**Kick-off: split micro syringe pump**

Research labs that inject or sample microlitre volumes want a catalogue pump for the bench: a small powered drive head on a rod stand, with a separate touchscreen controller. We expect to sell 300 sets a year at a middle price.

**Dosing**
- 30 N at the plunger continuously and 40 N briefly; 70 mm travel; 1.14 mm/s top speed. It infuses and withdraws.
- Commanded volume steps of 5 nL or finer.
- Takes 1 mL Luer-slip syringes to ISO 7886-1: bore 4.7 mm, barrel 6.7 mm (some makers up to 8), flange 18 x 9.5 x 1.2 mm, button 10 mm. It must empty them fully, and they are changed without tools.

**Head and stand**
- Head within 220 x 90 x 90 mm without its syringe, clamps open.
- Stand footprint within 300 x 260 mm.
- Needle tip set by hand anywhere from the bench to 200 mm above it, at least 100 mm from the column, pointing down or level.
- A 100 mm dish sits flat on the bench under the needle.
- Hand-set joints fit the 10 mm laboratory rod and clamps that customers own.
- Levels on benches up to 0.5° out. Does not tip on a 10° slope, wherever the head is swung.

**Controller**
- Within 150 x 210 x 90 mm, with provision for a second head.
- 24 V supply, 20 W at most.

**General**
- Whole set under 4.5 kg, so that one person can move it.
- Indoor use, with saline drips and alcohol wiping.

We are a small instrument builder. We can pay for a simple pattern, but not for hardened moulds or press dies. Two fitters assemble everything with hand tools.

The designer's answer:

**What a microlitre asks of the drive**

A 4.7 mm bore has an area of 17.3 mm², so 1 mL is 58 mm of plunger travel and 1.14 mm/s is about 1.2 mL/min. 5 nL is only 0.29 µm. That settles the screw. With a 2 mm lead, one full step of a 200-step motor moves 173 nL, and I would be asking for a thirty-fifth of a step under load. A 3/16-40 Acme screw has a 0.635 mm lead: a full step is 55 nL, and 5 nL is an eleventh of it. At 12,800 microsteps a turn the command step is 0.9 nL. The screw also locks itself, so no brake is needed.

Top speed is 1.14 / 0.635 = 1.8 turns a second, or 108 rpm. I want no play on reversal, so a second brass nut floats on two shoulder screws and a spring pushes it off the fixed one with 7 N. At 30 N thrust and greased friction of 0.15, the working nut takes 37 N x 2.2 mm x 0.20 = 16 mN·m. With the second nut's drag that is about 19, and 40 N needs about 23. A dry screw would need about 36. A 28 mm stepper that holds 60 mN·m should give some 45 at this speed, so it drives directly. I buy it with the screw as its shaft and its own preloaded bearings, rated for 90 N of thrust.

**Fitting 70 mm of travel into a short head**

The motor could stand beside the screw with a belt. But a 28 mm motor next to a 28 mm carriage, with walls and the 29 mm block that carries the head, passes 90 mm in width. In line it fits: plate, carriage, 70 mm of travel, plate, motor. The motor goes on top, away from drips.

That puts the plunger button level with the motor when the syringe is full. If the pusher sat at the carriage's mid height, the head would grow by 44 mm to about 236, over the limit. Lowering the syringe instead would take away 44 of the 46 mm between its two barrel seats. So the carriage carries a tongue, 7.6 x 7.9 mm, that rises through a notch in the motor plate and in front of the motor. Its neck reaches the pusher through a slot in the front wall.

The price is a lever. The syringe lies 41 mm from the screw, so 40 N makes 1.64 N·m. Two ball bushes on the first 5 mm rod, 20 mm apart between centres, take 82 N each. A third bush on the second rod only stops rotation, and that rod floats in slots so that it can't fight the first. With the rod's ends held stiffly, I estimate that its bending alone lets the pusher give about 0.07 mm at 30 N, or 1.2 µL. At steady load this changes only slowly along the travel, but it delays starts and stops. It is the cost of a 40 mm wide head and stays open: if weighed doses suffer, the first rod must be thicker.

The spine is a 40 x 40 x 4 aluminium angle, milled. The lower plate and motor plate stand on shallow milled seats in its side wall, on two dowels each, so screw and rods line up without shimming. A folded 1 mm aluminium cover encloses everything but the front. Moulding it would need tooling that we can't pay for.

**Holding a syringe by hand**

Barrel diameters vary, so the barrel lies in 90° grooves that take 6 to 9 mm. A sprung bar presses on it with about 3.5 N and swings aside when lifted. The flange rests on a ledge, and two thumbscrews pull a retainer down on it. A third traps the plunger button in the pusher. The ledge rises inside the retainer, so the pusher brings the button to 6.5 mm from the flange. The standard prefers at least 8 mm there, so a syringe that keeps to it empties. At that lowest point the pusher clears the retainer by only 0.5 mm; the user must raise it before releasing the flange.

**A stand that leaves the bench free**

A steel plate 270 x 229 x 10 mm would weigh 4.9 kg by itself and put the dish on a step. A solid V in cast iron weighs about 1.5 kg and leaves the bench open. It is sand cast from a simple pattern. Two levelling screws 232 mm apart and a pad near the nose give three points, which can't rock.

Column, arm and head stub are stainless bars ground to 9.92 mm, to slide in 10 H7 bores. The cross clamp is investment cast in A356, because two crossed barrels with a web and bosses would be slow to mill. At 1.5 N·m a star knob presses its M8 stud with about 900 N, which holds 1.8 N·m on the bar. Upright, the head asks for 0.7 kg x 9.81 x 0.041 m = 0.28. Laid level with the stub drawn right out, its mass lies about 0.1 m from the arm and asks for 0.69.

**Controller, leads and assembly**

The controller is a folded 1 mm steel wedge with welded corners, closed by a flat bottom plate. It holds a bought 5.5 inch touch display, a board with two drivers, and two rear sockets. An eight-pole cable links it to the head. Inside the head nothing pulls on the leads; they lie in a loop on the motor, long enough to plug in with the cover laid aside. Two Hall switches see a magnet on the carriage near its ends of travel, and counted steps do the rest.

The fitters build the drive on its two plates first, then dowel and screw it to the angle. They run the carriage from end to end before tightening the second rod and the fixed nut. The rod's set screw is reached through a hole in the front wall that the syringe holder later covers. Cover, pusher, holder and mount block follow. In service the head comes off at one wing screw, and four screws and the mount block free the cover.

**Against the brief**

- Force and speed: met on paper, with 23 mN·m needed at 40 N against an estimated 45; to be tested. Travel: 70 mm from stop to stop as drawn, with nothing to spare, so missed when the carriage's 38 mm height comes out at the top of its ±0.3 mm. The carriage must become 1 mm shorter.
- 5 nL steps: met as a command, 0.9 nL. Delivered volume is to be tested by weighing.
- Withdrawal: met, but a pull above 7 N overcomes the nut spring and opens the thread's play. The pull that real syringes need is to be measured, and the spring made stronger if it is more.
- Syringe: met for the 1 mL size, emptying and tool-free change. Barrels to 8 mm seat in the grooves; other makers' flanges are to be tested.
- Head size: met, 193 x 81 x 78 mm with stub, connector and the barrel clamp lifted and swung out.
- Footprint: met, 270 x 229 mm.
- Needle height, pointing down: met, bench to 238 mm with the clamp fully on the column. Distance from the column: met, about 120 mm. Level, by rolling the arm: met from about 45 mm up, but missed below that: the head's side meets a leg of the base or, swung clear of the legs, the bench itself with the needle about 23 mm up. About its own stub the head swings only some 47°. A syringe in the middle of a 40 mm wide head can't lie lower cheaply, so I ask the buyer: may level work start 45 mm up, with the sample raised?
- Dish: met with the needle swung to the middle of the legs, where 133 mm is free.
- 10 mm rod: met for our bars in customers' clamps. A customer's rod enters our 10 H7 bores only if it is no thicker than 10 mm. Bar made to an h tolerance is never thicker; other rods are to be measured, and the bores opened to suit.
- Levelling: met. The legs can drop 3 mm over 203 mm, or 0.8°, and rise much further.
- 10° slope: missed. With the clamp 247 mm above the bench the mass centre is about 118 mm up, so it must lie 118 x tan 10° = 21 mm inside the feet. With the head swung to the worst side I estimate 13. At that height the stand passes with the head within about 50° of the legs' middle, and no stop keeps it there. Raising the head or drawing the arm out makes it worse. Laid level with the stub drawn right out, the head's mass lies some 50 mm further from the column; as 0.7 of the stand's 2.8 kg, it takes about 12 of those 13 mm, and with the arm out too the stand can tip on a flat bench. The footprint leaves some 30 mm each way for a larger base, which I have not used. The base must fill it, with the pad further forward and wider legs as ballast; how much iron has to be worked out for the worst swing, needle 200 mm up and arm drawn out, with the head upright and with it level on a drawn-out stub, within the 0.8 kg left under 4.5 kg, less the link cable and the plug-in adapter.
- Controller size: met, 136 x 188 x 76 mm with its sockets. Second head: met, with a driver and socket.
- 24 V: met. 20 W: budgeted at 0.8 A, or 19 W; to be tested with two heads running.
- Mass: to be weighed with the larger base. The pieces as drawn add up to about 3.7 kg, without the link cable and the plug-in adapter, and the ballast may bring the set close to 4.5.
- Drips and wiping: the outer metal surfaces are coated, anodised, plated or stainless. The mount screws and the springs at the syringe are stainless because plain steel may rust there; the same spring in plain steel would press the bar with 4 N instead of 3.5. The front slot is unsealed, with bearing steel behind it; to be tested, and a shield added if drips reach the rods.
- Tooling and hand assembly: met, as the castings need only a sand pattern and an unhardened wax die, and the press fits only a hand press. Price: not costed; needed before release, at 300 sets a year.

Two limits belong in the instructions. Stall sensing works only above about 10 rpm, or 110 µL/min; below that, motor current alone limits the force. At full current 60 mN·m would push with some 120 N, past the bearings' 90 N, so the controller must cap the current at slow feeds before release. There is no emergency stop besides the power switch.

The model that follows doesn't have the larger base or the shorter carriage yet. Next:

1. Resize the base, weigh the set and try the stand on a 10° slope, head upright and head level; release waits for this.
2. Get the buyer's answer on level work; release waits, as a no changes the head.
3. Shorten the carriage by 1 mm, cap the motor current at slow feeds and cost the set; release waits for all three.

design.py (build123d, millimetres) builds the pieces and their assembly, and ends with product, the parts list, where each made piece names the folder of its shop programs. Part 1 of 2:

FILE: design.py
"""Split micro syringe pump: drive head, V-base rod stand and touchscreen controller."""
import math
from typing import NamedTuple

from build123d import *


# ---------------------------------------------------------------- threads and holes
PITCH = {2: 0.4, 2.5: 0.45, 3: 0.5, 5: 0.8, 6: 1, 8: 1.25}
CLEAR = {2.5: 2.9, 3: 3.4}
SINK_D = 6.9  # takes an ISO 10642 M3 head
CLINCH_HOLE = 4.2
POINT = 118
LEAD_IN = 0.3
PX, NX, PY, NY, PZ, NZ = (1, 0, 0), (-1, 0, 0), (0, 1, 0), (0, -1, 0), (0, 0, 1), (0, 0, -1)
UP, DOWN = (Align.CENTER, Align.CENTER, Align.MIN), (Align.CENTER, Align.CENTER, Align.MAX)
CORNER = (Align.MIN, Align.MIN, Align.MIN)


class Holes(NamedTuple):
    """A pattern of like holes: their mouths, the way in, size and depth."""
    at: list
    way: tuple
    d: float
    depth: float
    kind: str = "drill"  # drill, tap, ream or flat
    through: bool = True
    mouth: float = 0  # diameter of a 90 degree countersink or lead-in
    recess: tuple = ()  # counterbore: diameter, depth

    @property
    def core(self):
        """Diameter of the drill."""
        return {"tap": self.d - PITCH.get(self.d, 0), "ream": round((self.d - 0.2) * 20) / 20}.get(self.kind, self.d)

    @property
    def drilled(self):
        """Depth of the drill's full diameter."""
        return self.depth + (0 if self.through else {"tap": 2.5 * PITCH.get(self.d, 0), "ream": 0.8}.get(self.kind, 0))


# ---------------------------------------------------------------- stand
LIFT = 3  # underside of the base above the bench
BOSS_X, BOSS_Y, BOSS_H, BOSS_D, BOSS_TOP_D = -171, 116, 20, 38, 34
LEG_ANGLE, LEG_W, LEG_H_TIP, LEG_H_ROOT = 30.5, 20, 17, 19.5
APEX_H, APEX_STEP_X, CROTCH_X, CROTCH_R, NOSE_R = 22, -26, -30, 6, 7
BASE_DRAFT, BASE_ROUND, BOSS_BLEND = 2, 1.5, 3
PAD_X, PAD_D = 32, 10  # near the nose, for the widest stance
LEVEL_M, LOCK_M, COLUMN_M, ARM_M, EYE_M = 8, 8, 8, 6, 5
BORE, ROD_D = 10, 9.92  # the bars are ground to slide in 10 H7
COLUMN_L, COLUMN_THREAD = 352, 14
CLAMP_Z, ARM_Y = 247, 17
BARREL_D, BARREL_L, WEB_W = 23, 58, 24.5
LOCK_BOSS_D, LOCK_BOSS_H = 16, 15  # from the bore's axis
KNOB_D, KNOB_H, KNOB_LOBES, KNOB_TIP_R, KNOB_SCALLOP_R, KNOB_ROOT_D = 30, 21, 7, 2.5, 7, 26
KNOB_HUB_D, KNOB_HUB_H, KNOB_RIM_H, KNOB_DRAFT = 18, 11, 7.5, 0.975
GRIP_L = 11  # of the stud in its knob
LEVEL_L, LOCK_L = 40, 16
ARM_L, ARM_THREAD, EYE_ROOT_X = 88, 10, -64
EYE_D, EYE_L, EYE_HOLE = 18, 40, 29
STUB_X = EYE_ROOT_X - EYE_HOLE
STUB_L, SPIGOT_D, SPIGOT_L = 72, 8, 5.5  # the spigot is pressed into the mount block
WING_L = 8

BASE_HOLES = Holes([(BOSS_X, s * BOSS_Y, BOSS_H) for s in (-1, 1)], NZ, LEVEL_M, BOSS_H, "tap")
COLUMN_HOLE = Holes([(0, 0, APEX_H)], NZ, COLUMN_M, APEX_H, "tap")
CLAMP_BORES = [Holes([(0, 0, BARREL_L / 2)], NZ, BORE, BARREL_L, "ream", mouth=BORE + 1),
               Holes([(-BARREL_L / 2, ARM_Y, 0)], PX, BORE, BARREL_L, "ream", mouth=BORE + 1)]
CLAMP_TAPS = [Holes([(0, -LOCK_BOSS_H, 0)], PY, LOCK_M, LOCK_BOSS_H - 2.9, "tap"),
              Holes([(0, ARM_Y + LOCK_BOSS_H, 0)], NY, LOCK_M, LOCK_BOSS_H - 2.9, "tap")]
EYE_ROOT = Holes([(0, 0, 0)], PZ, ARM_M, ARM_THREAD + 2, "tap", False)
EYE_BORE = Holes([(EYE_D / 2, 0, EYE_HOLE)], NX, BORE, EYE_D, "ream")
EYE_TAP = Holes([(0, 0, EYE_L)], NZ, EYE_M, EYE_L - EYE_HOLE - 2, "tap")
STUB_TAP = Holes([(0, 0, SPIGOT_L)], NZ, 3, 6, "tap", False)

# ---------------------------------------------------------------- head: x back from the front face, z up from the lower end
HEAD_L, HEAD_D, HEAD_W = 180, 50, 40
HEAD_SWIVEL, ARM_ON_HEAD = 10, 56
SHEET, FOLD_R, SEAM, RELIEF = 1, 1, 0.2, 1
COVER_R, COVER_PLAY = 3, 0.6  # round the chassis: both powder coats take 0.26 of the play, and the folds' scatter 0.3
COAT_PLAY = 0.25  # at the plates' edges, where the cover's sides spring and are screwed down: room for the coats alone
COVER_SCREW_X, COVER_SCREW_Z = 22, (5.5, 174.5)
SOCKET_X, SOCKET_D, SOCKET_HOLE, SOCKET_IN = 21, 14, 14.4, 10
SOCKET_FLAT = 6  # from the axis: it keeps a socket from turning in its D-shaped hole
WALL, ANGLE_LEG = 4, 40  # chassis angle 40 x 40 x 4
SIDE_OUT = HEAD_W / 2 - SHEET
SIDE_IN, FRONT_Y, OPEN_Y = SIDE_OUT - WALL, COVER_PLAY - SIDE_OUT, COAT_PLAY - SIDE_OUT
CHASSIS_Z = (SHEET + COVER_PLAY, HEAD_L - SHEET - COVER_PLAY)
SLOT_W, SLOT_Z = 8, (55, 153)
PLATE_T, PLATE_FRONT, PLATE_BACK, PLATE_NIB = 8, WALL + 0.4, 41.5, 1.5
SEAT_Y, SEAT_FRONT, SEAT_R = SIDE_IN + 0.3, WALL + 1, 4.5  # the drive's two plates stand on milled seats in the side wall
DOWEL_X, DOWEL_D, DOWEL_L, DOWEL_IN, DOWEL_FLOAT = (8, 27), 2, 6, 2.8, 0.5  # two to each of these plates, the second in a slot
LOWER_Z, MOTOR_PLATE_Z, TOP_Z = 2, 118, 170
MOTOR_PLATE_Y, MOTOR_NOTCH, TOP_NOTCH, NOTCH_R = -16, (14.5, 8.6), (9, 21), 2.2  # notch: x of its end, width
SIDE_HOLE_Z, END_SCREW_X, MOTOR_PLATE_SCREW_X = 3.5, (15.5, 34), (22, 32)
SCREW_X, SCREW_D, SCREW_LEAD, JOURNAL_D = 27, 4.76, 0.635, 3  # lead screw 3/16-40 Acme
MOTOR_W, MOTOR_L, MOTOR_HOLES, PILOT_D, PILOT_H = 28, 32, 23, 22, 2  # NEMA 11 face
MOTOR_Z = MOTOR_PLATE_Z + PLATE_T
BEARING_D, BEARING_W, BEARING_SUNK, BEARING_FLOAT = 7, 3, 1, 0.3  # 683: tight on the journal, free to slide in its seat
BEARING_TOP = LOWER_Z + PLATE_T - BEARING_SUNK
GUIDE_X, GUIDE_Y, GUIDE_D, GUIDE_L = 10.5, 8, 5, MOTOR_Z - LOWER_Z
GUIDE_FLOAT = 0.3  # the first rod guides; the second only stops the carriage turning, and finds its own place in slots
BUSH_D, BUSH_L, BOND, PRESS = 10, 15, 0.02, 0.03  # linear ball bushes LM5UU
BUSH_Z = ((0, 20), (0,))  # two on the first rod, one on the second
CARRIAGE_Z, CARRIAGE_H, CARRIAGE_W = 66, 38, 28
CARRIAGE_FRONT, GUIDE_BACK, LUG_BACK, LUG_Z = 4.5, 16.5, 39.5, (8, 30)
TONGUE_W, TONGUE_BACK, TONGUE_TOP = 7.6, 12.4, 69.5
NECK_W, NECK_H, NECK_R, NECK_X = 7, 12, 2.2, -2.5
NUT_D, NUT_L, NUT_FLANGE_D, NUT_FLANGE_T, NUT_HOLE_Y, NUT_FLOAT = 9.4, 6, 20, 3, 7, 1.5
NUT_PLAY = 0.4  # the nuts centre themselves on the screw before the upper one is tightened
SHOULDER_D, SHOULDER_L, SHOULDER_M, SHOULDER_THREAD = 3, 5, 2, 3.8  # the screws that the sprung nut floats on
PRELOAD_SPRING = dict(wire=0.7, outer=8.5, active_coils=4, free_length=17, fitted_length=LUG_Z[1] - LUG_Z[0] - 2 * NUT_L + NUT_FLOAT)
MAGNET_D, MAGNET_T, MAGNET_Z = 4, 2, 19
FEED = (LOWER_Z + PLATE_T - CARRIAGE_Z, MOTOR_PLATE_Z - CARRIAGE_Z - CARRIAGE_H)
LIMIT_Y, LIMIT_W, BOARD_T = -4, 14, 1.6  # limit board
LIMIT_HOLES = (LOWER_Z + SIDE_HOLE_Z, MOTOR_PLATE_Z + SIDE_HOLE_Z)
LIMIT_ENDS = (LIMIT_HOLES[0] - 3.7, LIMIT_HOLES[1] + 16)
LIMIT_PLUG_Z = LIMIT_ENDS[1] - 4.5
HALL_BEYOND = 2.5  # a switch trips 3 to 5 ahead of the magnet, so 0.5 to 2.5 ahead of the stop; counted steps go the rest
HALL_Z = [CARRIAGE_Z + MAGNET_Z + end + s * HALL_BEYOND for s, end in zip((-1, 1), FEED)]
SYRINGE_X = -14
PUSHER_Z, PUSHER_H, PUSHER_W, PUSHER_X, PUSHER_CHAMFER = 119.5, 20, 26, (-21, -1), 5
JAW_GAP, JAW_ROOT_X, FORK_W, NECK_SCREW_PITCH = (3.5, 15), -7.5, 4.5, 5.6
NECK_Z, BUTTON_Z = PUSHER_Z + 9.5, PUSHER_Z + JAW_GAP[0]
HOLDER_W, HOLDER_T, HOLDER_Z, SEAT_T, FOOT_T, SEAT_X, SEAT_CHAMFER = 38, 4.5, (2.5, 57), 5, 3.5, -18.3, 3
HOLDER_SCREWS = [(12.5, 33), (-12.5, 33), (0, 15)]
RETAINER_W, RETAINER_T, RETAINER_BACK, RETAINER_SLOT = 36, 5, -3, 5
RETAINER_SCREW_X, RETAINER_SCREW_Y, RETAINER_LIFT = -12, 13, 2
# The barrel's flange lies on a ledge up inside the retainer, so that the pusher brings the button to 6.5 from it
LEDGE_W, LEDGE_H, LEDGE_BACK, LEDGE_LEAD = 20, 2.3, -5, 0.5
RECESS_W, RECESS_H, RECESS_LEAD = LEDGE_W + 0.6, 2.5, 1
FLANGE_Z = HOLDER_Z[1] + LEDGE_H
SPRING_POCKET = (5, 3)  # diameter, depth
POST_Y, POST_Z, POST_D, POST_L, POST_NECK_D, POST_NECK_L = -12, 14.5, 8, 16.3, 7, 7.4
POST_BORE, POST_LIP = 5.7, 2.5  # the bore leaves the spring room to swell as it is squeezed
PULL_D, PULL_NECK_D, PULL_HEAD, PULL_THREAD, PULL_LIFT = 4.4, 3, (1.2, 2.7), 8, 4
KEY_W, KEY_Z, KEY_PLAY, BAR_SEAT_D = 3.1, POST_L - PULL_LIFT + 0.4, 0.1, 3.7  # two flats key the bar to the rod, and the rod to the post until it is lifted
CLAMP_SPRING = dict(wire=0.4, outer=5.3, active_coils=6, free_length=22, fitted_length=POST_L - POST_LIP - PULL_HEAD[1])
BAR_T, BAR_W, BAR_REACH = 2, 8, 13
PULL_ROOT_D, PULL_RELIEF = 2.3, 1  # lets the knob run down on to the bar
MOUNT_X, MOUNT_Y, MOUNT_Z, MOUNT_W, MOUNT_H = 22, 41, 67, 16, 12
MOUNT_L = MOUNT_Y - HEAD_W / 2 + MOUNT_W / 2
MOUNT_SCREW_X, MOUNT_SCREW_Z, MOUNT_RECESS = 4.2, 8.2, 4
THUMB_D, THUMB_H, THUMB_RIM, THUMB_SHOULDER, THUMB_L = 12, 7.5, 2.5, 6, 10

# ISO 7886-1 syringe, 1 mL, with a 6% Luer tip; needle 26G x 16
SYRINGE_D, SYRINGE_BORE, SYRINGE_L, FLANGE = 6.7, 4.7, 81, (9.5, 18, 1.2)
BUTTON_D, BUTTON_T, STOPPER_L, HUB_L, CANNULA_L = 10, 1.2, 5, 16, 16
PLUNGER_L = BUTTON_Z + FEED[0] - STOPPER_L - (FLANGE_Z - SYRINGE_L + 1)  # empty at the lower stop, with less than the standard's least 8 standing out
CANNULA_D, CANNULA_BORE, CANNULA_IN_HUB, BEVEL = 0.45, 0.25, 6, 12
VEE_X = SYRINGE_X + SYRINGE_D / 2 * math.sqrt(2)  # root of the 90 degree grooves
BAR_H = -SYRINGE_X + SYRINGE_D / 2
BAR_SEAT_TOP = BAR_H + BAR_T - 0.1
RETAINER_Z = FLANGE_Z + FLANGE[2] - RECESS_H
RETAINER_SPRING = dict(wire=0.4, outer=4.6, active_coils=4, free_length=7.5, fitted_length=round(RETAINER_Z - HOLDER_Z[1] + SPRING_POCKET[1], 2))

GUIDES = [(GUIDE_X, s * GUIDE_Y) for s in (-1, 1)]
MOTOR_SCREWS = [(SCREW_X + a * MOTOR_HOLES / 2, b * MOTOR_HOLES / 2) for a in (-1, 1) for b in (-1, 1)]
PLATE_SCREWS = [*((x, COVER_SCREW_Z[0]) for x in END_SCREW_X), *((x, MOTOR_PLATE_Z + SIDE_HOLE_Z) for x in MOTOR_PLATE_SCREW_X), *((x, COVER_SCREW_Z[1]) for x in END_SCREW_X)]
DRIVE_PLATES = (LOWER_Z, MOTOR_PLATE_Z)
DOWELS = [(x, z + SIDE_HOLE_Z) for z in DRIVE_PLATES for x in DOWEL_X]
MOUNT_SCREWS = [(MOUNT_X + s * MOUNT_SCREW_X, MOUNT_Z + MOUNT_SCREW_Z) for s in (-1, 1)]
SET_SCREW_WAYS = Holes([(0, y, LOWER_Z + SIDE_HOLE_Z) for _, y in GUIDES], PX, CLEAR[3], WALL)  # let a driver reach the rods' set screws; the holder covers them
CHASSIS_FRONT_HOLES = [Holes([(0, y, z) for y, z in HOLDER_SCREWS], PX, 3, WALL, "tap"), SET_SCREW_WAYS]
PLATE_SCREW_HOLES = Holes([(x, SIDE_OUT, z) for x, z in PLATE_SCREWS], NY, CLEAR[3], WALL, recess=(6.2, 1.8))
CHASSIS_DOWEL_HOLES = Holes([(x, SIDE_OUT, z) for x, z in DOWELS], NY, DOWEL_D, WALL, "ream", mouth=DOWEL_D + 2 * LEAD_IN)
CHASSIS_SIDE_HOLES = [PLATE_SCREW_HOLES, CHASSIS_DOWEL_HOLES,
                      Holes([(COVER_SCREW_X, SIDE_OUT, z) for z in COVER_SCREW_Z], NY, CLEAR[3], WALL),
                      Holes([(x, SIDE_OUT, z) for x, z in MOUNT_SCREWS], NY, 3, WALL, "tap")]
GUIDE_HOLE = Holes([(*GUIDES[0], PLATE_T)], NZ, GUIDE_D, PLATE_T, "ream", mouth=GUIDE_D + 2 * LEAD_IN)
DOWEL_HOLES = Holes([(x, SEAT_Y, SIDE_HOLE_Z) for x in DOWEL_X], NY, DOWEL_D, DOWEL_IN + 0.2, "ream", False, DOWEL_D + 0.7)
LIMIT_TAP = Holes([(PLATE_BACK, LIMIT_Y, SIDE_HOLE_Z)], NX, 2.5, 7.2, "tap", False)
BEARING_SEAT = Holes([(SCREW_X, 0, PLATE_T)], NZ, BEARING_D + 0.01, BEARING_SUNK + BEARING_W + BEARING_FLOAT, "flat", False, BEARING_D + 2 * LEAD_IN)
LOWER_SEAT_TAPS = Holes([(x, SEAT_Y, SIDE_HOLE_Z) for x in (*END_SCREW_X, COVER_SCREW_X)], NY, 3, 7, "tap", False)
LOWER_SIDE_HOLES = [Holes([(COVER_SCREW_X, OPEN_Y, SIDE_HOLE_Z)], PY, 3, 7.8, "tap", False),
                    Holes([(PLATE_FRONT, y, SIDE_HOLE_Z) for _, y in GUIDES], PX, 3, GUIDE_X - PLATE_FRONT - 2, "tap"), LIMIT_TAP]
PILOT_SEAT = Holes([(SCREW_X, 0, PLATE_T)], NZ, PILOT_D + 0.04, PILOT_H + 0.2, "flat", False, PILOT_D + 2 * LEAD_IN)
SCREW_WAY = Holes([(SCREW_X, 0, PLATE_T)], NZ, 6, PLATE_T)
MOTOR_BOLT_HOLES = Holes([(x, y, 0) for x, y in MOTOR_SCREWS], PZ, CLEAR[2.5], PLATE_T, recess=(5, 3))
MOTOR_SEAT_TAPS = Holes([(x, SEAT_Y, SIDE_HOLE_Z) for x in MOTOR_PLATE_SCREW_X], NY, 3, 7, "tap", False)
TOP_SIDE_HOLES = [Holes([(x, SIDE_IN, COVER_SCREW_Z[1] - TOP_Z) for x in (*END_SCREW_X, COVER_SCREW_X)], NY, 3, SIDE_IN - TOP_NOTCH[1] / 2, "tap"),
                  Holes([(COVER_SCREW_X, OPEN_Y, COVER_SCREW_Z[1] - TOP_Z)], PY, 3, -OPEN_Y - TOP_NOTCH[1] / 2, "tap")]
ROD_WAYS = Holes([(x, y, 0) for x, y in GUIDES], PZ, GUIDE_D + 1, CARRIAGE_H)
BUSH_BORES = [Holes([(x, y, 0)], PZ, BUSH_D + BOND, levels[-1] + BUSH_L, "ream", False, BUSH_D + 2 * LEAD_IN) for (x, y), levels in zip(GUIDES, BUSH_Z)]
NUT_BORE = Holes([(SCREW_X, 0, LUG_Z[0])], PZ, NUT_D, LUG_Z[1] - LUG_Z[0], mouth=NUT_D + 2 * LEAD_IN)
FLOAT_TAPS = Holes([(SCREW_X, s * NUT_HOLE_Y, LUG_Z[0]) for s in (-1, 1)], PZ, SHOULDER_M, SHOULDER_THREAD + 1, "tap", False)
NUT_TAPS = Holes([(SCREW_X, s * NUT_HOLE_Y, LUG_Z[1]) for s in (-1, 1)], NZ, 2.5, 6, "tap", False)
NECK_TAPS = Holes([(NECK_X, 0, NECK_Z - CARRIAGE_Z + s * NECK_SCREW_PITCH / 2) for s in (-1, 1)], PX, 2.5, 6.5, "tap", False)
MAGNET_SEAT = Holes([(LUG_BACK, LIMIT_Y, MAGNET_Z)], NX, MAGNET_D + 0.1, MAGNET_T, "flat", False)
NUT_HOLES = Holes([(0, s * NUT_HOLE_Y, -NUT_FLANGE_T) for s in (-1, 1)], PZ, SHOULDER_D + 0.3, NUT_FLANGE_T)
PUSHER_HOLES = Holes([(JAW_ROOT_X, 0, NECK_Z - PUSHER_Z + s * NECK_SCREW_PITCH / 2) for s in (-1, 1)], PX, 2.7, NECK_X - JAW_ROOT_X, recess=(4.8, 2.5))
PLUNGER_TAP = Holes([(SYRINGE_X, 0, PUSHER_H)], NZ, 3, PUSHER_H - JAW_GAP[1], "tap")
HOLDER_HOLES = Holes([(-HOLDER_T, y, z) for y, z in HOLDER_SCREWS], PX, CLEAR[3], HOLDER_T, mouth=SINK_D)
POST_SEAT = Holes([(-HOLDER_T, POST_Y, POST_Z)], PX, POST_NECK_D, HOLDER_T, "ream", mouth=POST_NECK_D + 2 * LEAD_IN)
RETAINER_SCREWS = [(RETAINER_SCREW_X, s * RETAINER_SCREW_Y) for s in (-1, 1)]
SEAT_HOLES = Holes([(x, y, HOLDER_Z[1]) for x, y in RETAINER_SCREWS], NZ, CLEAR[3], SEAT_T, recess=SPRING_POCKET)
RETAINER_TAPS = Holes([(x, y, RETAINER_T) for x, y in RETAINER_SCREWS], NZ, 3, RETAINER_T, "tap")
MOUNT_HOLES = Holes([(s * MOUNT_SCREW_X, MOUNT_W / 2, MOUNT_SCREW_Z) for s in (-1, 1)], NY, CLEAR[3], MOUNT_L, recess=(6, MOUNT_RECESS))
STUB_HOLE = Holes([(0, 0, 0)], PZ, CLEAR[3], MOUNT_H)
SPIGOT_SEAT = Holes([(0, 0, 0)], PZ, SPIGOT_D, SPIGOT_L + 0.2, "flat", False, SPIGOT_D + 2 * LEAD_IN)

# ---------------------------------------------------------------- controller: y back from the front wall, on the bench
DESK_AT, DESK_TURN = (-273, -120), 29
DESK_W, DESK_L, DESK_Z, DESK_FRONT, DESK_SLOPE, DESK_R = 128, 180, 8, 55, 7, 7
REAR_RELIEF = 2.5  # lets the punch past the rear wall
DESK_LIP, LIP_SCREW_X, LIP_SCREW_Y = 13, 56.5, (32, 148)
SCREEN_AT, WINDOW = 88, (68, 120)  # middle of the screen, up the slope
FILM, FILM_T, FILM_R = (97, 154), 0.5, 3
PANEL, PANEL_T, PANEL_BOARD, PANEL_HOLES = (76, 128), 6, (88, 144), (80, 136)
GASKET_T, STANDOFF_L, DISPLAY_PLUG_Y = 1.5, 8, -32
FLOOR_T, FLOOR_INSET = 1.5, 2.5
FOOT_D, FOOT_X, FOOT_Y, FOOT_WEB = 18, 47, 15, 2.5
SIDE_SOCKET = (113, 48)
REAR_Z, REAR_SOCKETS, JACK_X, JACK_HOLE, ROCKER_X, ROCKER_HOLE = 46, (-34, -6), 18, 8.4, 43, (19.3, 13.1)
MAIN, MAIN_Y, MAIN_HOLES = (90, 104), 104, (80, 94)  # main board
HEADERS = {"head 1": (-22, 46), "head 2": (6, 46), "supply": (29, 46), "display": (22, -46), "control": (-37, 9)}
FLOOR_Z = DESK_Z - FLOOR_T
MAIN_Z = FLOOR_Z + STANDOFF_L
SLOPE = Plane((0, 0, DESK_FRONT), PX, (0, -math.sin(math.radians(DESK_SLOPE)), math.cos(math.radians(DESK_SLOPE))))
SCREEN = SLOPE.shift_origin(SLOPE.from_local_coords((0, SCREEN_AT)))


def corners(size, centre=(0, 0)):
    return [(centre[0] + a * size[0] / 2, centre[1] + b * size[1] / 2) for a in (-1, 1) for b in (-1, 1)]


LIP_SCREWS = [(s * LIP_SCREW_X, y) for s in (-1, 1) for y in LIP_SCREW_Y]
FEET = corners((2 * FOOT_X, DESK_L - 2 * FOOT_Y), (0, DESK_L / 2))
MAIN_POSTS = corners(MAIN_HOLES, (0, MAIN_Y))


# ================================================================ features
def bore(*patterns):
    """Cuts patterns of holes into the piece that is being built."""
    for h in patterns:
        with Locations(*[Plane(p, z_dir=h.way) for p in h.at]):
            Cylinder(h.d / 2, h.depth, align=UP, mode=Mode.SUBTRACT)
            if h.mouth:
                Cone(h.mouth / 2, h.d / 2 - 0.1, (h.mouth - h.d) / 2 + 0.1, align=UP, mode=Mode.SUBTRACT)
            if h.recess:
                Cylinder(h.recess[0] / 2, h.recess[1], align=UP, mode=Mode.SUBTRACT)
            if not h.through and h.kind != "flat":
                Cylinder(h.core / 2, h.drilled, align=UP, mode=Mode.SUBTRACT)
                with Locations((0, 0, h.drilled)):
                    Cone(h.core / 2, 0, h.core / 2 / math.tan(math.radians(POINT / 2)), align=UP, mode=Mode.SUBTRACT)


def block(x, y, z, mode=Mode.ADD):
    """A box between two values on each axis."""
    with Locations((min(x), min(y), min(z))):
        Box(abs(x[1] - x[0]), abs(y[1] - y[0]), abs(z[1] - z[0]), align=CORNER, mode=mode)


def span(width, centre=0):
    return centre - width / 2, centre + width / 2


def half_section(points):
    """A turned piece's half section, from (radius, z) points."""
    with BuildSketch(Plane.XZ) as section:
        Polygon(*points, align=None)
    return section.sketch


def flatted(d, across):
    """A circle with two flats, across X."""
    with BuildSketch() as section:
        Circle(d / 2)
        Rectangle(across, d, mode=Mode.INTERSECT)
    return section.sketch


def socket_holes(*faces):
    """Cuts D-shaped holes through the sheet under these planes, with the flat toward their x."""
    with BuildSketch() as hole:
        Circle(SOCKET_HOLE / 2)
        split(bisect_by=Plane.YZ.offset(SOCKET_FLAT + (SOCKET_HOLE - SOCKET_D) / 2), keep=Keep.BOTTOM)
    for face in faces:
        extrude(face * hole.sketch, SHEET, -face.z_dir, mode=Mode.SUBTRACT)


def thread_end(m, length, way=1):
    """Half section of a male thread that stands on z = 0: relief, thread and chamfered tip."""
    root, relief, lead = m / 2 - 0.7 * PITCH[m], 2 * PITCH[m], 0.7 * PITCH[m]
    return [(r, way * z) for r, z in [(root, 0), (root, relief), (m / 2, relief), (m / 2, length - lead), (root, length), (0, length)]]


# ================================================================ stand
def base_casting():
    """The base before it is drilled: solid, as it is the stand's ballast."""
    slant = math.radians(LEG_ANGLE)
    meet = BOSS_X + BOSS_Y / math.tan(slant)  # where the legs' centre lines cross
    along, across = LEG_W / 2 / math.sin(slant), Vector(math.sin(slant), math.cos(slant)) * LEG_W / 2
    tip = Vector(BOSS_X, BOSS_Y)
    side = [(tip + across), (tip - across), Vector(CROTCH_X, (meet - along - CROTCH_X) * math.tan(slant))]
    with BuildSketch() as plan:
        Polygon((meet + along, 0), *[(p.X, p.Y) for p in side], *[(p.X, -p.Y) for p in side[::-1]], align=None)
        fillet(plan.vertices().sort_by(Axis.X)[-1], NOSE_R)
        fillet(plan.vertices().filter_by_position(Axis.X, CROTCH_X - 1, CROTCH_X + 1), CROTCH_R)
    with BuildPart() as apex:
        extrude(plan.sketch, APEX_H, taper=BASE_DRAFT)
        split(bisect_by=Plane((APEX_STEP_X, 0, APEX_H), z_dir=(1, 0, -0.2)))
        fillet(apex.faces().sort_by(Axis.Z)[-1].edges(), BASE_ROUND - 0.5)
    with BuildPart() as base:
        extrude(plan.sketch, APEX_H, taper=BASE_DRAFT)
        split(bisect_by=Plane((BOSS_X, 0, LEG_H_TIP), z_dir=(LEG_H_ROOT - LEG_H_TIP, 0, BOSS_X - APEX_STEP_X)))  # the legs fall away from the apex
        fillet(base.faces().sort_by(Axis.Z)[-1].edges().filter_by(lambda e: e.bounding_box().max.X > BOSS_X + LEG_W), BASE_ROUND)
        add(apex.part)
        with Locations(*[(x, y) for x, y, _ in BASE_HOLES.at]):
            Cone(BOSS_D / 2, BOSS_TOP_D / 2, BOSS_H, align=UP)
        fillet([e for e in base.edges().filter_by(GeomType.CIRCLE) if abs(e.radius - BOSS_TOP_D / 2) < 0.01], BASE_ROUND)
        fillet([e for e in base.edges() if e.geom_type not in (GeomType.LINE, GeomType.CIRCLE) and e.center().X < BOSS_X + BOSS_D], BOSS_BLEND)  # the legs run into their bosses
    return base.part


def make_base():
    with BuildPart() as base:
        add(base_casting())
        bore(BASE_HOLES, COLUMN_HOLE)
    return base.part


def make_column():
    with BuildPart() as column:
        revolve(half_section([(0, COLUMN_L), (ROD_D / 2 - 0.5, COLUMN_L), (ROD_D / 2, COLUMN_L - 0.5), (ROD_D / 2, 0), *thread_end(COLUMN_M, COLUMN_THREAD, -1)]), Axis.Z)
    return column.part


def clamp_casting():
    """The cross clamp before it is bored."""
    r, face = BARREL_D / 2, WEB_W / 2
    with BuildSketch(Plane.XZ) as blend:  # fills the corner between a barrel and the web
        with BuildLine():
            arc = RadiusArc((r + 0.7, face - 0.03), (r - 0.03, face + 0.7), 0.9)
            Polyline(arc @ 1, (r - 1, face + 0.7), (r - 1, face - 0.03), arc @ 0)
        make_face()
        mirror(about=Plane.XZ)
    with BuildPart() as barrel:
        Cylinder(r, BARREL_L, rotation=(0, 0, -90))
        fillet(barrel.edges().filter_by(GeomType.CIRCLE), 0.8)
        revolve(blend.sketch, Axis.Z, 180)
    with BuildPart() as casting:
        block(span(WEB_W), (0, ARM_Y), span(WEB_W))  # the web between the barrels
        add(barrel.part)
        add(Pos(0, ARM_Y) * Rot(0, 90, 180) * barrel.part)
        with Locations(Plane((0, 0, 0), z_dir=NY), Plane((0, ARM_Y, 0), z_dir=PY)):
            Cone(LOCK_BOSS_D / 2 + 0.5, LOCK_BOSS_D / 2, LOCK_BOSS_H, align=UP)
        fillet(casting.edges().filter_by(GeomType.BSPLINE), 1)
    return casting.part


def make_cross_clamp():
    with BuildPart() as clamp:
        add(clamp_casting())
        bore(*CLAMP_BORES, *CLAMP_TAPS)
    return clamp.part


def make_arm():
    with BuildPart() as arm:
        revolve(half_section([(0, ARM_L), (ROD_D / 2 - 0.5, ARM_L), (ROD_D / 2, ARM_L - 0.5), (ROD_D / 2, 0), *thread_end(ARM_M, ARM_THREAD, -1)]), Axis.Z)
    return arm.part


def make_arm_eye():
    with BuildPart() as eye:
        Cylinder(EYE_D / 2, EYE_L, align=UP)
        chamfer(eye.edges().filter_by(GeomType.CIRCLE), 1)
        bore(EYE_ROOT, EYE_BORE, EYE_TAP)
    return eye.part


def make_stub():
    rod, spigot = ROD_D / 2, (SPIGOT_D + PRESS) / 2
    with BuildPart() as stub:
        revolve(half_section([(0, SPIGOT_L), (spigot - LEAD_IN, SPIGOT_L), (spigot, SPIGOT_L - LEAD_IN), (spigot, 0), (rod, 0), (rod, 0.5 - STUB_L), (rod - 0.5, -STUB_L), (0, -STUB_L)]), Axis.Z)
        bore(STUB_TAP)
    return stub.part


# ================================================================ head
def make_cover():
    out_r, ear = FOLD_R + SHEET, FOLD_R + SHEET + SHEET / 2
    # Folded from one blank. The seams stay open, so that the sides spring over the chassis; only the four corners are welded shut and dressed, and drawn open
    with BuildPart() as cover:
        with BuildSketch(Plane.XZ):  # lower end, back and top
            with Locations((0, HEAD_L / 2)):
                RectangleRounded(2 * HEAD_D, HEAD_L, COVER_R)
                RectangleRounded(2 * (HEAD_D - SHEET), HEAD_L - 2 * SHEET, COVER_R - SHEET, mode=Mode.SUBTRACT)
        extrude(amount=SIDE_OUT - SEAM, both=True)
        for s in (-1, 1):  # bend reliefs
            block((HEAD_D - SHEET, HEAD_D), (s * (HEAD_W / 2 - ear), s * HEAD_W), (COVER_R, HEAD_L - COVER_R), Mode.SUBTRACT)
        with BuildSketch(Plane.XY.offset(COVER_R + RELIEF)):  # the sides
            RectangleRounded(2 * HEAD_D, HEAD_W, out_r)
            RectangleRounded(2 * (HEAD_D - SHEET), HEAD_W - 2 * SHEET, FOLD_R, mode=Mode.SUBTRACT)
        extrude(amount=HEAD_L - 2 * (COVER_R + RELIEF))
        for s in (-1, 1):
            block((0, HEAD_D - ear), (s * SIDE_OUT, s * HEAD_W / 2), (0, HEAD_L))
        split(bisect_by=Plane.YZ)
        socket_holes(Plane((SOCKET_X, 0, HEAD_L), PX, PZ))
        bore(Holes([(COVER_SCREW_X, HEAD_W / 2, z) for z in COVER_SCREW_Z], NY, CLEAR[3] + 0.2, HEAD_W),
             Holes([(x, HEAD_W / 2, z) for x, z in MOUNT_SCREWS], NY, CLEAR[3] + 0.4, SHEET))
    return cover.part


def plate_seat(z):
    """The seat of the plate that stands at z, on the side wall's inner face."""
    with BuildSketch(Plane.XZ.offset(-SIDE_IN)) as seat:
        with Locations((SEAT_FRONT, z + PLATE_T / 2)):
            RectangleRounded(ANGLE_LEG, PLATE_T + 2 * SEAT_R, SEAT_R, align=(Align.MIN, Align.CENTER))
    return seat.sketch


def make_chassis():
    with BuildPart() as chassis:
        with BuildSketch(Plane.XY.offset(CHASSIS_Z[0])):
            Polygon((0, FRONT_Y), (WALL, FRONT_Y), (WALL, SIDE_IN), (ANGLE_LEG, SIDE_IN), (ANGLE_LEG, SIDE_OUT), (0, SIDE_OUT), align=None)
        extrude(amount=CHASSIS_Z[1] - CHASSIS_Z[0])
        with BuildSketch(Plane.YZ):
            with Locations((0, sum(SLOT_Z) / 2)):
                SlotOverall(SLOT_Z[1] - SLOT_Z[0], SLOT_W, rotation=90)
        extrude(amount=WALL, mode=Mode.SUBTRACT)
        for z in DRIVE_PLATES:
            extrude(plate_seat(z), SEAT_Y - SIDE_IN, PY, mode=Mode.SUBTRACT)
        bore(*CHASSIS_FRONT_HOLES, *CHASSIS_SIDE_HOLES)
    return chassis.part


def plate_plan(open_y, side_y=SEAT_Y, notch=None):
    """A cross plate: it stands on the chassis' side wall, clear of the front wall and the corner. notch: x from, x to, width."""
    with BuildSketch() as plan:
        Polygon((PLATE_FRONT, open_y), (PLATE_BACK - PLATE_NIB, open_y), (PLATE_BACK, open_y + PLATE_NIB), (PLATE_BACK, side_y), (PLATE_FRONT + PLATE_NIB, side_y), (PLATE_FRONT, side_y - PLATE_NIB), align=None)
        if notch:
            with Locations(((notch[0] + notch[1]) / 2, 0)):
                RectangleRounded(notch[1] - notch[0], notch[2], NOTCH_R, mode=Mode.SUBTRACT)
    return plan.sketch


def guide_slot():
    with BuildSketch() as slot:
        with Locations(GUIDES[1]):
            SlotCenterToCenter(2 * GUIDE_FLOAT, GUIDE_D + 0.02, rotation=90)
    return slot.sketch


def dowel_slot():
    with BuildSketch(Plane(DOWEL_HOLES.at[1], PX, NY)) as slot:
        SlotCenterToCenter(2 * DOWEL_FLOAT, DOWEL_D + 0.02)
    return slot.sketch


def make_lower_plate():
    with BuildPart() as plate:
        extrude(plate_plan(OPEN_Y) - guide_slot(), PLATE_T)
        extrude(dowel_slot(), DOWEL_HOLES.depth, mode=Mode.SUBTRACT)
        bore(GUIDE_HOLE, BEARING_SEAT, SCREW_WAY, DOWEL_HOLES, LOWER_SEAT_TAPS, *LOWER_SIDE_HOLES)
    return plate.part


def make_motor_plate():
    with BuildPart() as plate:
        extrude(plate_plan(MOTOR_PLATE_Y, notch=(0, *MOTOR_NOTCH)) - guide_slot(), PLATE_T)
        extrude(dowel_slot(), DOWEL_HOLES.depth, mode=Mode.SUBTRACT)
        bore(GUIDE_HOLE, PILOT_SEAT, SCREW_WAY, MOTOR_BOLT_HOLES, DOWEL_HOLES, MOTOR_SEAT_TAPS, LIMIT_TAP)
    return plate.part


def make_top_plate():
    with BuildPart() as plate:
        extrude(plate_plan(OPEN_Y, SIDE_IN, (TOP_NOTCH[0], HEAD_D, TOP_NOTCH[1])), PLATE_T)
        bore(*TOP_SIDE_HOLES)
    return plate.part


def make_carriage():
    with BuildPart() as carriage:
        block((CARRIAGE_FRONT, GUIDE_BACK), span(CARRIAGE_W), (0, CARRIAGE_H))
        block((GUIDE_BACK, LUG_BACK), span(CARRIAGE_W), LUG_Z)
        block((CARRIAGE_FRONT, TONGUE_BACK), span(TONGUE_W), (CARRIAGE_H, TONGUE_TOP))  # rises in front of the motor
        with BuildSketch(Plane.YZ.offset(NECK_X)):
            with Locations((0, NECK_Z - CARRIAGE_Z)):
                RectangleRounded(NECK_W, NECK_H, NECK_R)
        extrude(amount=CARRIAGE_FRONT - NECK_X)
        chamfer(carriage.faces().sort_by(Axis.X)[0].edges(), LEAD_IN)
        bore(ROD_WAYS, *BUSH_BORES, NUT_BORE, FLOAT_TAPS, NUT_TAPS, NECK_TAPS, MAGNET_SEAT)
    return carriage.part


def make_lead_nut():
    with BuildPart() as nut:
        Cylinder(NUT_FLANGE_D / 2, NUT_FLANGE_T, align=DOWN)
        Cylinder((NUT_D - NUT_PLAY) / 2, NUT_L, align=UP)
        chamfer(nut.edges().sort_by(Axis.Z)[-1], LEAD_IN)
        Hole(SCREW_D / 2)  # 3/16-40 Acme
        bore(NUT_HOLES)
    return nut.part


def coil(spring):
    with BuildPart() as tube:
        Cylinder(spring["outer"] / 2, spring["fitted_length"], align=UP)
        Hole(spring["outer"] / 2 - spring["wire"])
    return tube.part


def make_preload_spring():
    return coil(PRELOAD_SPRING)


def make_clamp_spring():
    return coil(CLAMP_SPRING)


def make_retainer_spring():
    return coil(RETAINER_SPRING)


def jaw_plan(x, width, corner):
    """A jaw seen from above, with its two front corners cut."""
    with BuildSketch() as plan:
        with Locations((sum(x) / 2, 0)):
            Rectangle(x[1] - x[0], width)
        chamfer(plan.vertices().group_by(Axis.X)[0], corner)
    return plan.sketch


def make_pusher():
    with BuildPart() as pusher:
        extrude(jaw_plan(PUSHER_X, PUSHER_W, PUSHER_CHAMFER), PUSHER_H)
        block((PUSHER_X[0], JAW_ROOT_X), span(PUSHER_W), JAW_GAP, Mode.SUBTRACT)
        block((PUSHER_X[0], SYRINGE_X + FORK_W / 2), span(FORK_W), (0, JAW_GAP[0]), Mode.SUBTRACT)
        with BuildSketch(Plane.YZ.offset(NECK_X)):  # takes the carriage's neck
            with Locations((0, NECK_Z - PUSHER_Z)):
                RectangleRounded(NECK_W + 0.1, NECK_H + 0.1, NECK_R)
        extrude(amount=PUSHER_X[1] - NECK_X, mode=Mode.SUBTRACT)
        bore(PUSHER_HOLES, PLUNGER_TAP)
    return pusher.part


def make_syringe_holder():
    with BuildPart() as holder:
        extrude(Plane.XY.offset(HOLDER_Z[0]) * jaw_plan((SEAT_X, 0), HOLDER_W, SEAT_CHAMFER), HOLDER_Z[1] - HOLDER_Z[0])
        block((SEAT_X, -HOLDER_T), span(HOLDER_W), (HOLDER_Z[0] + FOOT_T, HOLDER_Z[1] - SEAT_T), Mode.SUBTRACT)
        block((SEAT_X, LEDGE_BACK), span(LEDGE_W), (HOLDER_Z[1], FLANGE_Z))
        with BuildSketch():  # V-grooves for barrels of 6 to 9
            Polygon((VEE_X, 0), (SEAT_X, VEE_X - SEAT_X), (SEAT_X, SEAT_X - VEE_X), align=None)
        extrude(amount=FLANGE_Z, mode=Mode.SUBTRACT)
        chamfer(holder.edges().group_by(Axis.Z)[-1].filter_by(lambda e: abs(e.tangent_at().X * e.tangent_at().Y) > 0.1), LEDGE_LEAD)  # leads the flange in
        bore(HOLDER_HOLES, POST_SEAT, SEAT_HOLES)
    return holder.part


def retainer_plan():
    with BuildSketch() as plan:
        add(jaw_plan((SEAT_X, RETAINER_BACK), RETAINER_W, SEAT_CHAMFER))
        with Locations((SEAT_X, 0)):
            SlotCenterToCenter(2 * (SYRINGE_X - SEAT_X), RETAINER_SLOT, mode=Mode.SUBTRACT)
    return plan.sketch


def make_flange_retainer():
    with BuildPart() as retainer:
        extrude(retainer_plan(), RETAINER_T)
        block((SEAT_X, RETAINER_BACK), span(RECESS_W), (0, RECESS_H), Mode.SUBTRACT)
        with BuildSketch(Plane.XY.offset(RECESS_H)):  # leads the flange in
            with Locations((SEAT_X - RECESS_LEAD / 2, 0)):
                SlotOverall(RECESS_W - 1.2, 3 * RECESS_LEAD, rotation=90)
        extrude(amount=1.2 * RECESS_LEAD, taper=45, mode=Mode.SUBTRACT)
        bore(RETAINER_TAPS)
    return retainer.part


def keyway():
    with BuildSketch() as way:
        RectangleRounded(KEY_W + KEY_PLAY, PULL_D + 2 * KEY_PLAY, 1)
    return way.sketch


def make_clamp_post():
    neck, lip = (POST_NECK_D + PRESS) / 2, POST_L - POST_LIP
    with BuildPart() as post:
        revolve(half_section([(POST_BORE / 2, 0), (neck - LEAD_IN, 0), (neck, LEAD_IN), (neck, POST_NECK_L), (POST_D / 2, POST_NECK_L), (POST_D / 2, POST_L),
                              (0, POST_L), (0, lip), (POST_BORE / 2, lip)]), Axis.Z)
        extrude(Pos(0, 0, lip) * keyway(), POST_LIP, mode=Mode.SUBTRACT)
    return post.part


def pull_rod_section():
    """From the head: stem, neck, key, the bar's seat and the knob's thread."""
    head, stem, neck, seat, root = POST_BORE / 2 - 0.05, PULL_D / 2, PULL_NECK_D / 2, BAR_SEAT_D / 2, PULL_ROOT_D / 2
    stop, tip = POST_L - POST_LIP - PULL_LIFT, BAR_H + PULL_THREAD
    return [(0, PULL_HEAD[0]), (head, PULL_HEAD[0]), (head, PULL_HEAD[1]), (stem, PULL_HEAD[1]), (stem, stop), (neck, stop), (neck, KEY_Z), (stem, KEY_Z), (stem, BAR_H),
            (seat, BAR_H), (seat, BAR_SEAT_TOP), (root, BAR_SEAT_TOP), (root, BAR_SEAT_TOP + PULL_RELIEF), (1.5, BAR_SEAT_TOP + PULL_RELIEF), (1.5, tip - 0.35), (root, tip), (0, tip)]


def make_clamp_rod():
    with BuildPart() as rod:
        revolve(half_section(pull_rod_section()), Axis.Z)
        for s in (-1, 1):
            block((s * KEY_W / 2, s * PULL_D), span(2 * PULL_D), (KEY_Z, BAR_H + BAR_T), Mode.SUBTRACT)
    return rod.part


def make_clamp_bar():
    hole = flatted(BAR_SEAT_D + KEY_PLAY, KEY_W + KEY_PLAY)
    with BuildPart() as bar:
        with BuildSketch():
            with Locations((BAR_REACH / 2, 0)):
                SlotCenterToCenter(BAR_REACH, BAR_W)
            add(hole, mode=Mode.SUBTRACT)
        extrude(amount=BAR_T)
    return bar.part


def mount_plan():
    with BuildSketch() as plan:
        with Locations((0, (MOUNT_W - MOUNT_L) / 2)):
            Rectangle(MOUNT_W, MOUNT_L)
    return plan.sketch


def make_mount_block():
    with BuildPart() as mount:
        extrude(mount_plan(), MOUNT_H)
        bore(SPIGOT_SEAT, MOUNT_HOLES, STUB_HOLE)
    return mount.part


def make_limit_board():
    with BuildPart() as board:  # x runs up the head
        with BuildSketch():
            with Locations((sum(LIMIT_ENDS) / 2, 0)):
                Rectangle(LIMIT_ENDS[1] - LIMIT_ENDS[0], LIMIT_W)
            with Locations(*[(x, 0) for x in LIMIT_HOLES]):
                Circle(1.35, mode=Mode.SUBTRACT)
        extrude(amount=BOARD_T)
    return board.part


# ================================================================ controller
def desk_profile(inset=0):
    """The wedge seen from the side, open below."""
    rise = math.tan(math.radians(DESK_SLOPE))
    top = DESK_FRONT - inset / math.cos(math.radians(DESK_SLOPE))
    with BuildSketch(Plane.YZ) as profile:
        with BuildLine():
            line = FilletPolyline((inset, DESK_Z), (inset, top + inset * rise), (DESK_L - inset, top + (DESK_L - inset) * rise), (DESK_L - inset, DESK_Z), radius=DESK_R - inset)
            Line(line @ 1, line @ 0)
        make_face()
    return profile.sketch


def make_controller_shell():
    out_r, ear, half = FOLD_R + SHEET, FOLD_R + SHEET + SHEET / 2, DESK_W / 2
    flat = (DESK_R * math.tan(math.radians(45 - DESK_SLOPE / 2)), DESK_L / math.cos(math.radians(DESK_SLOPE)) - DESK_R * math.tan(math.radians(45 + DESK_SLOPE / 2)))
    with BuildPart() as shell:  # folded from one blank; the corner seams are welded and dressed, and drawn open
        for s in (-1, 1):  # side walls
            extrude(Pos(s * half) * desk_profile(), SHEET, (-s, 0, 0))
        with Locations(SLOPE.offset(-ear)):
            Box(2 * DESK_W, 3 * DESK_L, DESK_R, align=UP, mode=Mode.SUBTRACT)
        block(span(DESK_W), (0, DESK_L), (DESK_Z, DESK_Z + ear), Mode.SUBTRACT)
        extrude(desk_profile() - desk_profile(SHEET), half - SHEET - SEAM, both=True)  # front, top and rear
        with Locations(SLOPE):  # bend reliefs
            for s in (-1, 1):
                block((s * (half - ear), s * (half - SHEET)), flat, (-SHEET, 0), Mode.SUBTRACT)
        with BuildSketch(SLOPE * Plane.XZ.offset(-flat[0] - RELIEF).location):  # the folds down to the sides
            with BuildLine():
                FilletPolyline((-half, -ear), (-half, 0), (half, 0), (half, -ear), radius=out_r)
                FilletPolyline((SHEET - half, -ear), (SHEET - half, -SHEET), (half - SHEET, -SHEET), (half - SHEET, -ear), radius=FOLD_R)
                for s in (-1, 1):
                    Line((s * half, -ear), (s * (half - SHEET), -ear))
            make_face()
        extrude(amount=flat[1] - flat[0] - RELIEF - REAR_RELIEF, dir=SLOPE.y_dir)
        with BuildSketch(Plane.XZ.offset(-1.5 * SHEET)):  # lips for the bottom plate
            with BuildLine():
                FilletPolyline((half, DESK_Z + ear), (half, DESK_Z), (half - DESK_LIP, DESK_Z), radius=out_r)
                FilletPolyline((half - SHEET, DESK_Z + ear), (half - SHEET, DESK_Z + SHEET), (half - DESK_LIP, DESK_Z + SHEET), radius=FOLD_R)
                Line((half, DESK_Z + ear), (half - SHEET, DESK_Z + ear))
                Line((half - DESK_LIP, DESK_Z), (half - DESK_LIP, DESK_Z + SHEET))
            make_face()
            mirror(about=Plane.YZ)
        extrude(amount=DESK_L - 3 * SHEET, dir=PY)
        with BuildSketch(SCREEN):
            RectangleRounded(WINDOW[0] + 1, WINDOW[1] + 1, 1)
            with Locations(*corners(PANEL_HOLES)):
                Circle(CLINCH_HOLE / 2)
        extrude(amount=-SHEET, mode=Mode.SUBTRACT)
        block(span(ROCKER_HOLE[0], ROCKER_X), (DESK_L - SHEET, DESK_L), span(ROCKER_HOLE[1], REAR_Z), Mode.SUBTRACT)
        socket_holes(*[Plane((x, DESK_L, REAR_Z), PZ, PY) for x in REAR_SOCKETS], Plane((-half, *SIDE_SOCKET), PZ, NX))
        bore(Holes([(JACK_X, DESK_L, REAR_Z)], NY, JACK_HOLE, SHEET), Holes([(x, y, DESK_Z) for x, y in LIP_SCREWS], PZ, CLINCH_HOLE, SHEET))
    return shell.part


def make_bottom_plate():
    with BuildPart() as plate:
        with BuildSketch():
            with Locations((0, DESK_L / 2)):
                RectangleRounded(DESK_W - 2 * FLOOR_INSET, DESK_L - 2 * SEAM, 2)
            with Locations(*FEET, *MAIN_POSTS):
                Circle(CLINCH_HOLE / 2, mode=Mode.SUBTRACT)
            with Locations(*LIP_SCREWS):
                Circle(2.1, mode=Mode.SUBTRACT)
            with Locations((0, MAIN_Y + 20)), GridLocations(8, 1, 8, 1):  # vents under the drivers
                SlotOverall(36, 3, rotation=90, mode=Mode.SUBTRACT)
        extrude(amount=FLOOR_T)
    return plate.part


def make_screen_surround():
    with BuildPart() as film:
        with BuildSketch():
            RectangleRounded(*FILM, FILM_R)
            RectangleRounded(*WINDOW, 0.5, mode=Mode.SUBTRACT)
        extrude(amount=FILM_T)
    return film.part


def make_display_gasket():
    with BuildPart() as gasket:
        with BuildSketch():
            RectangleRounded(*PANEL, 1)
            RectangleRounded(WINDOW[0] + 1, WINDOW[1] + 1, 1, mode=Mode.SUBTRACT)
        extrude(amount=GASKET_T)
    return gasket.part


def make_main_board():
    with BuildPart() as board:
        with BuildSketch():
            Rectangle(*MAIN)
            with Locations(*corners(MAIN_HOLES)):
                Circle(1.6, mode=Mode.SUBTRACT)
        extrude(amount=BOARD_T)
    return board.part


# ================================================================ bought parts
def shank(m, length):
    return [(m / 2, -length + 0.12 * m), (0.38 * m, -length), (0, -length)]


def key_socket(across, top, depth):
    with BuildSketch(Plane.XY.offset(top - depth)) as hexagon:
        RegularPolygon(across / 2, 6, major_radius=False)
    return hexagon.sketch


def make_cap_screw(m, length):
    head, key = {2.5: (4.5, 2), 3: (5.5, 2.5)}[m]
    with BuildPart() as screw:
        revolve(half_section([(0, m), (head / 2 - 0.2, m), (head / 2, m - 0.25), (head / 2, 0), (m / 2, 0), *shank(m, length)]), Axis.Z)
        extrude(key_socket(key, m, 0.55 * m), m, mode=Mode.SUBTRACT)
    return screw.part

def make_shoulder_screw():
    with BuildPart() as screw:
        revolve(half_section([(0, SHOULDER_L + 2), (2.5, SHOULDER_L + 2), (2.5, SHOULDER_L), (SHOULDER_D / 2, SHOULDER_L), (SHOULDER_D / 2, 0), (SHOULDER_M / 2, 0), *shank(SHOULDER_M, SHOULDER_THREAD)]), Axis.Z)
        extrude(key_socket(2, SHOULDER_L + 2, 1.2), 2, mode=Mode.SUBTRACT)
    return screw.part


def make_countersunk_screw(length):
    with BuildPart() as screw:
        revolve(half_section([(0, 0), (3.36, 0), (1.5, -1.86), *shank(3, length)]), Axis.Z)
        extrude(key_socket(2, 0, 1.3), 2, mode=Mode.SUBTRACT)
    return screw.part


def make_button_screw(length):
    with BuildPart() as screw:
        revolve(half_section([(0, 1.65), (1.15, 1.65), (2.6, 0.66), (2.85, 0.25), (2.85, 0), (1.5, 0), *shank(3, length)]), Axis.Z)
        extrude(key_socket(2, 1.65, 1.05), 2, mode=Mode.SUBTRACT)
    return screw.part


def make_pan_screw(length):
    with BuildPart() as screw:
        revolve(half_section([(0, 2.4), (1.6, 2.4), (2.4, 1.8), (2.8, 1), (2.8, 0), (1.5, 0), *shank(3, length)]), Axis.Z)
        with Locations((0, 0, 1)):
            for turn in (0, 90):
                Box(3, 0.7, 2, (0, 0, turn), UP, Mode.SUBTRACT)
    return screw.part


def make_set_screw():
    with BuildPart() as screw:
        revolve(half_section([(0, 0), (1.5, 0), *shank(3, 3)]), Axis.Z)
        extrude(key_socket(1.5, 0, 1.2), 2, mode=Mode.SUBTRACT)
    return screw.part


def make_thumbscrew(length=0):
    """DIN 464 M3; with no length, the DIN 466 nut."""
    with BuildPart() as screw:
        Cylinder(THUMB_SHOULDER / 2, THUMB_H, align=UP)
        with Locations((0, 0, THUMB_H)):
            Cylinder(THUMB_D / 2, THUMB_RIM, align=DOWN)
        fillet(screw.edges().filter_by(GeomType.CIRCLE).group_by(Axis.Z)[1].sort_by(SortBy.RADIUS)[0], 2)
        with Locations((0, 0, THUMB_H)), PolarLocations(THUMB_D / 2, 30):  # straight knurl
            Box(0.45, 0.45, THUMB_RIM, (0, 0, 45), DOWN, Mode.SUBTRACT)
        if length:
            revolve(half_section([(0, 0), (1.5, 0), *shank(3, length)]), Axis.Z)
        else:
            Hole(1.5)
    return screw.part


def make_wing_screw():
    with BuildPart() as screw:
        revolve(half_section([(0, 6), (4, 6), (5, 0), (EYE_M / 2, 0), *shank(EYE_M, WING_L)]), Axis.Z)
        with BuildSketch(Plane.XZ) as wing:
            Polygon((2, 1), (5, 1), (12.5, 6.5), (9.5, 12), (2, 5.5), align=None)
            fillet(wing.vertices().filter_by_position(Axis.Y, 6, 14), 2.8)
            mirror(about=Plane.YZ)
        extrude(amount=1, both=True)
    return screw.part


def make_star_knob(m):
    with BuildPart() as knob:
        with BuildSketch(Plane.XY.offset(KNOB_HUB_H)) as star:
            Circle(KNOB_D / 2)
            with PolarLocations(KNOB_ROOT_D / 2 + KNOB_SCALLOP_R, KNOB_LOBES):
                Circle(KNOB_SCALLOP_R, mode=Mode.SUBTRACT)
            fillet(star.vertices(), KNOB_TIP_R)
        with BuildSketch(Plane.XY.offset(KNOB_H + 0.5)):  # drafted from the parting under the lobes
            add(scale(star.sketch_local, KNOB_DRAFT, about=(0, 0, 0), mode=Mode.PRIVATE))
        loft(ruled=True)
        with BuildSketch(Plane.XZ):  # the crown
            with BuildLine():
                crown = TangentArc((0, KNOB_H), (KNOB_D / 2 + 1, KNOB_HUB_H + KNOB_RIM_H - 0.5), tangent=(1, 0))
                Polyline(crown @ 1, (KNOB_D / 2 + 1, KNOB_H + 1), (0, KNOB_H + 1), crown @ 0)
            make_face()
        revolve(axis=Axis.Z, mode=Mode.SUBTRACT)
        Cone(KNOB_HUB_D / 2 - 0.4, KNOB_HUB_D / 2, KNOB_HUB_H, align=UP)
        Cylinder(m / 2, GRIP_L, align=UP, mode=Mode.SUBTRACT)
    return knob.part


def make_knob_stud(m, length):
    with BuildPart() as screw:
        revolve(half_section([(0, GRIP_L), (m / 2, GRIP_L), *shank(m, length)]), Axis.Z)
    return screw.part


def make_ring(outside, inside, height, edge=0):
    with BuildPart() as ring:
        Cylinder(outside / 2, height, align=UP)
        if edge:
            chamfer(ring.edges().filter_by(GeomType.CIRCLE), edge)
        if inside:
            Hole(inside / 2)
    return ring.part


def make_clinch_nut():
    with BuildPart() as nut:
        revolve(half_section([(1.5, -0.9), (CLINCH_HOLE / 2, -0.9), (CLINCH_HOLE / 2, 0), (3.15, 0), (3.15, 1.5), (1.5, 1.5)]), Axis.Z)
    return nut.part


def make_panel_nut(d, across, height):
    with BuildPart() as nut:
        with BuildSketch():
            RegularPolygon(across / 2, 6, major_radius=False)
            Circle(d / 2, mode=Mode.SUBTRACT)
        extrude(amount=height)
    return nut.part


def make_stepper_stator():
    with BuildPart() as stator:
        with BuildSketch() as frame:
            Rectangle(MOTOR_W, MOTOR_W)
            chamfer(frame.vertices(), 1.2)
        extrude(amount=MOTOR_L)
        with Locations((0, 0, MOTOR_L / 2)), PolarLocations(MOTOR_W / math.sqrt(2), 4, 45):  # the stack between the end caps
            Box(7, 10, MOTOR_L - 15, mode=Mode.SUBTRACT)
        Cylinder(PILOT_D / 2, PILOT_H, align=DOWN)
        block((MOTOR_W / 2, MOTOR_W / 2 + 5.5), span(12, 5), (MOTOR_L - 9, MOTOR_L - 2))  # keyed socket
        revolve(half_section([(0, -PILOT_H), (SCREW_D / 2 + 0.1, -PILOT_H), (SCREW_D / 2 + 0.1, 1), (6.05, 1), (6.05, 8), (8.1, 8), (8.1, 24), (6.05, 24), (6.05, 30), (0, 30)]), Axis.Z, mode=Mode.SUBTRACT)
        bore(Holes([(x, y, 0) for x, y in corners((MOTOR_HOLES, MOTOR_HOLES))], PZ, 2.5, 4.5, "flat", False))
    return stator.part


SCREW_END = BEARING_TOP - MOTOR_Z  # the shoulder that the tip bearing is pressed against


def make_stepper_rotor():
    r, tip = SCREW_D / 2, SCREW_END - BEARING_W - 1
    with BuildPart() as rotor:  # toothed rotor on the lead screw, between the two preloaded ball bearings that take the thrust
        revolve(half_section([(0, 29.95), (6, 29.95), (6, 26), (r, 26), (r, 23), (8, 23), (8, 9), (r, 9), (r, 5), (6, 5), (6, 1.05), (r, 1.05), (r, SCREW_END + LEAD_IN), (r - LEAD_IN, SCREW_END),
                              (JOURNAL_D / 2, SCREW_END), (JOURNAL_D / 2, tip + LEAD_IN), (JOURNAL_D / 2 - LEAD_IN, tip), (0, tip)]), Axis.Z)
    return rotor.part


def make_round_socket():
    r = SOCKET_D / 2
    crests = [p for k in range(5) for p in ((r, 2.4 + k), (r - 0.4, 2.9 + k))]
    with BuildPart() as socket:
        revolve(half_section([(0, 3 - SOCKET_IN), (5, 3 - SOCKET_IN), (5, -6), (r, -6), (r, 0), (9, 0), (9, 1.2), (r - 0.4, 1.2), (r - 0.4, 1.9), *crests, (r - 0.3, 7.5), (5.5, 7.5), (5.5, 1), (0, 1)]), Axis.Z)
        block((SOCKET_FLAT, r), span(SOCKET_D), (-SOCKET_IN, 0), Mode.SUBTRACT)
        with Locations((5.3, 0, 1)):  # key
            Cylinder(0.9, 6, align=UP)
        with Locations((0, 0, -SOCKET_IN)), PolarLocations(3.4, 7):
            Cylinder(0.5, SOCKET_IN + 6, align=UP)
        with Locations((0, 0, -SOCKET_IN)):
            Cylinder(0.5, SOCKET_IN + 6, align=UP)
    return socket.part


def make_supply_jack():
    with BuildPart() as jack:
        revolve(half_section([(0, -13), (3.25, -13), (3.25, -8), (4, -8), (4, 0), (5, 0), (5, 2), (2.85, 2), (2.85, -7), (1, -7), (1, 1), (0, 1)]), Axis.Z)
    return jack.part


def make_rocker_switch():
    with BuildPart() as switch:
        Box(19, 12.7, 11, align=DOWN)
        Box(21, 15, 2, align=UP)
        with BuildSketch(Plane.XZ):
            Polygon((-8.3, 2), (8.3, 2), (8.3, 5.1), (-8.3, 3), align=None)
        extrude(amount=5, both=True)
        with Locations((-3.5, 0, -11), (3.5, 0, -11)):
            Box(0.8, 4.8, 6.1, align=DOWN)
    return switch.part


def make_display_panel():
    with BuildPart() as panel:
        Box(*PANEL, PANEL_T, align=UP)
    return panel.part
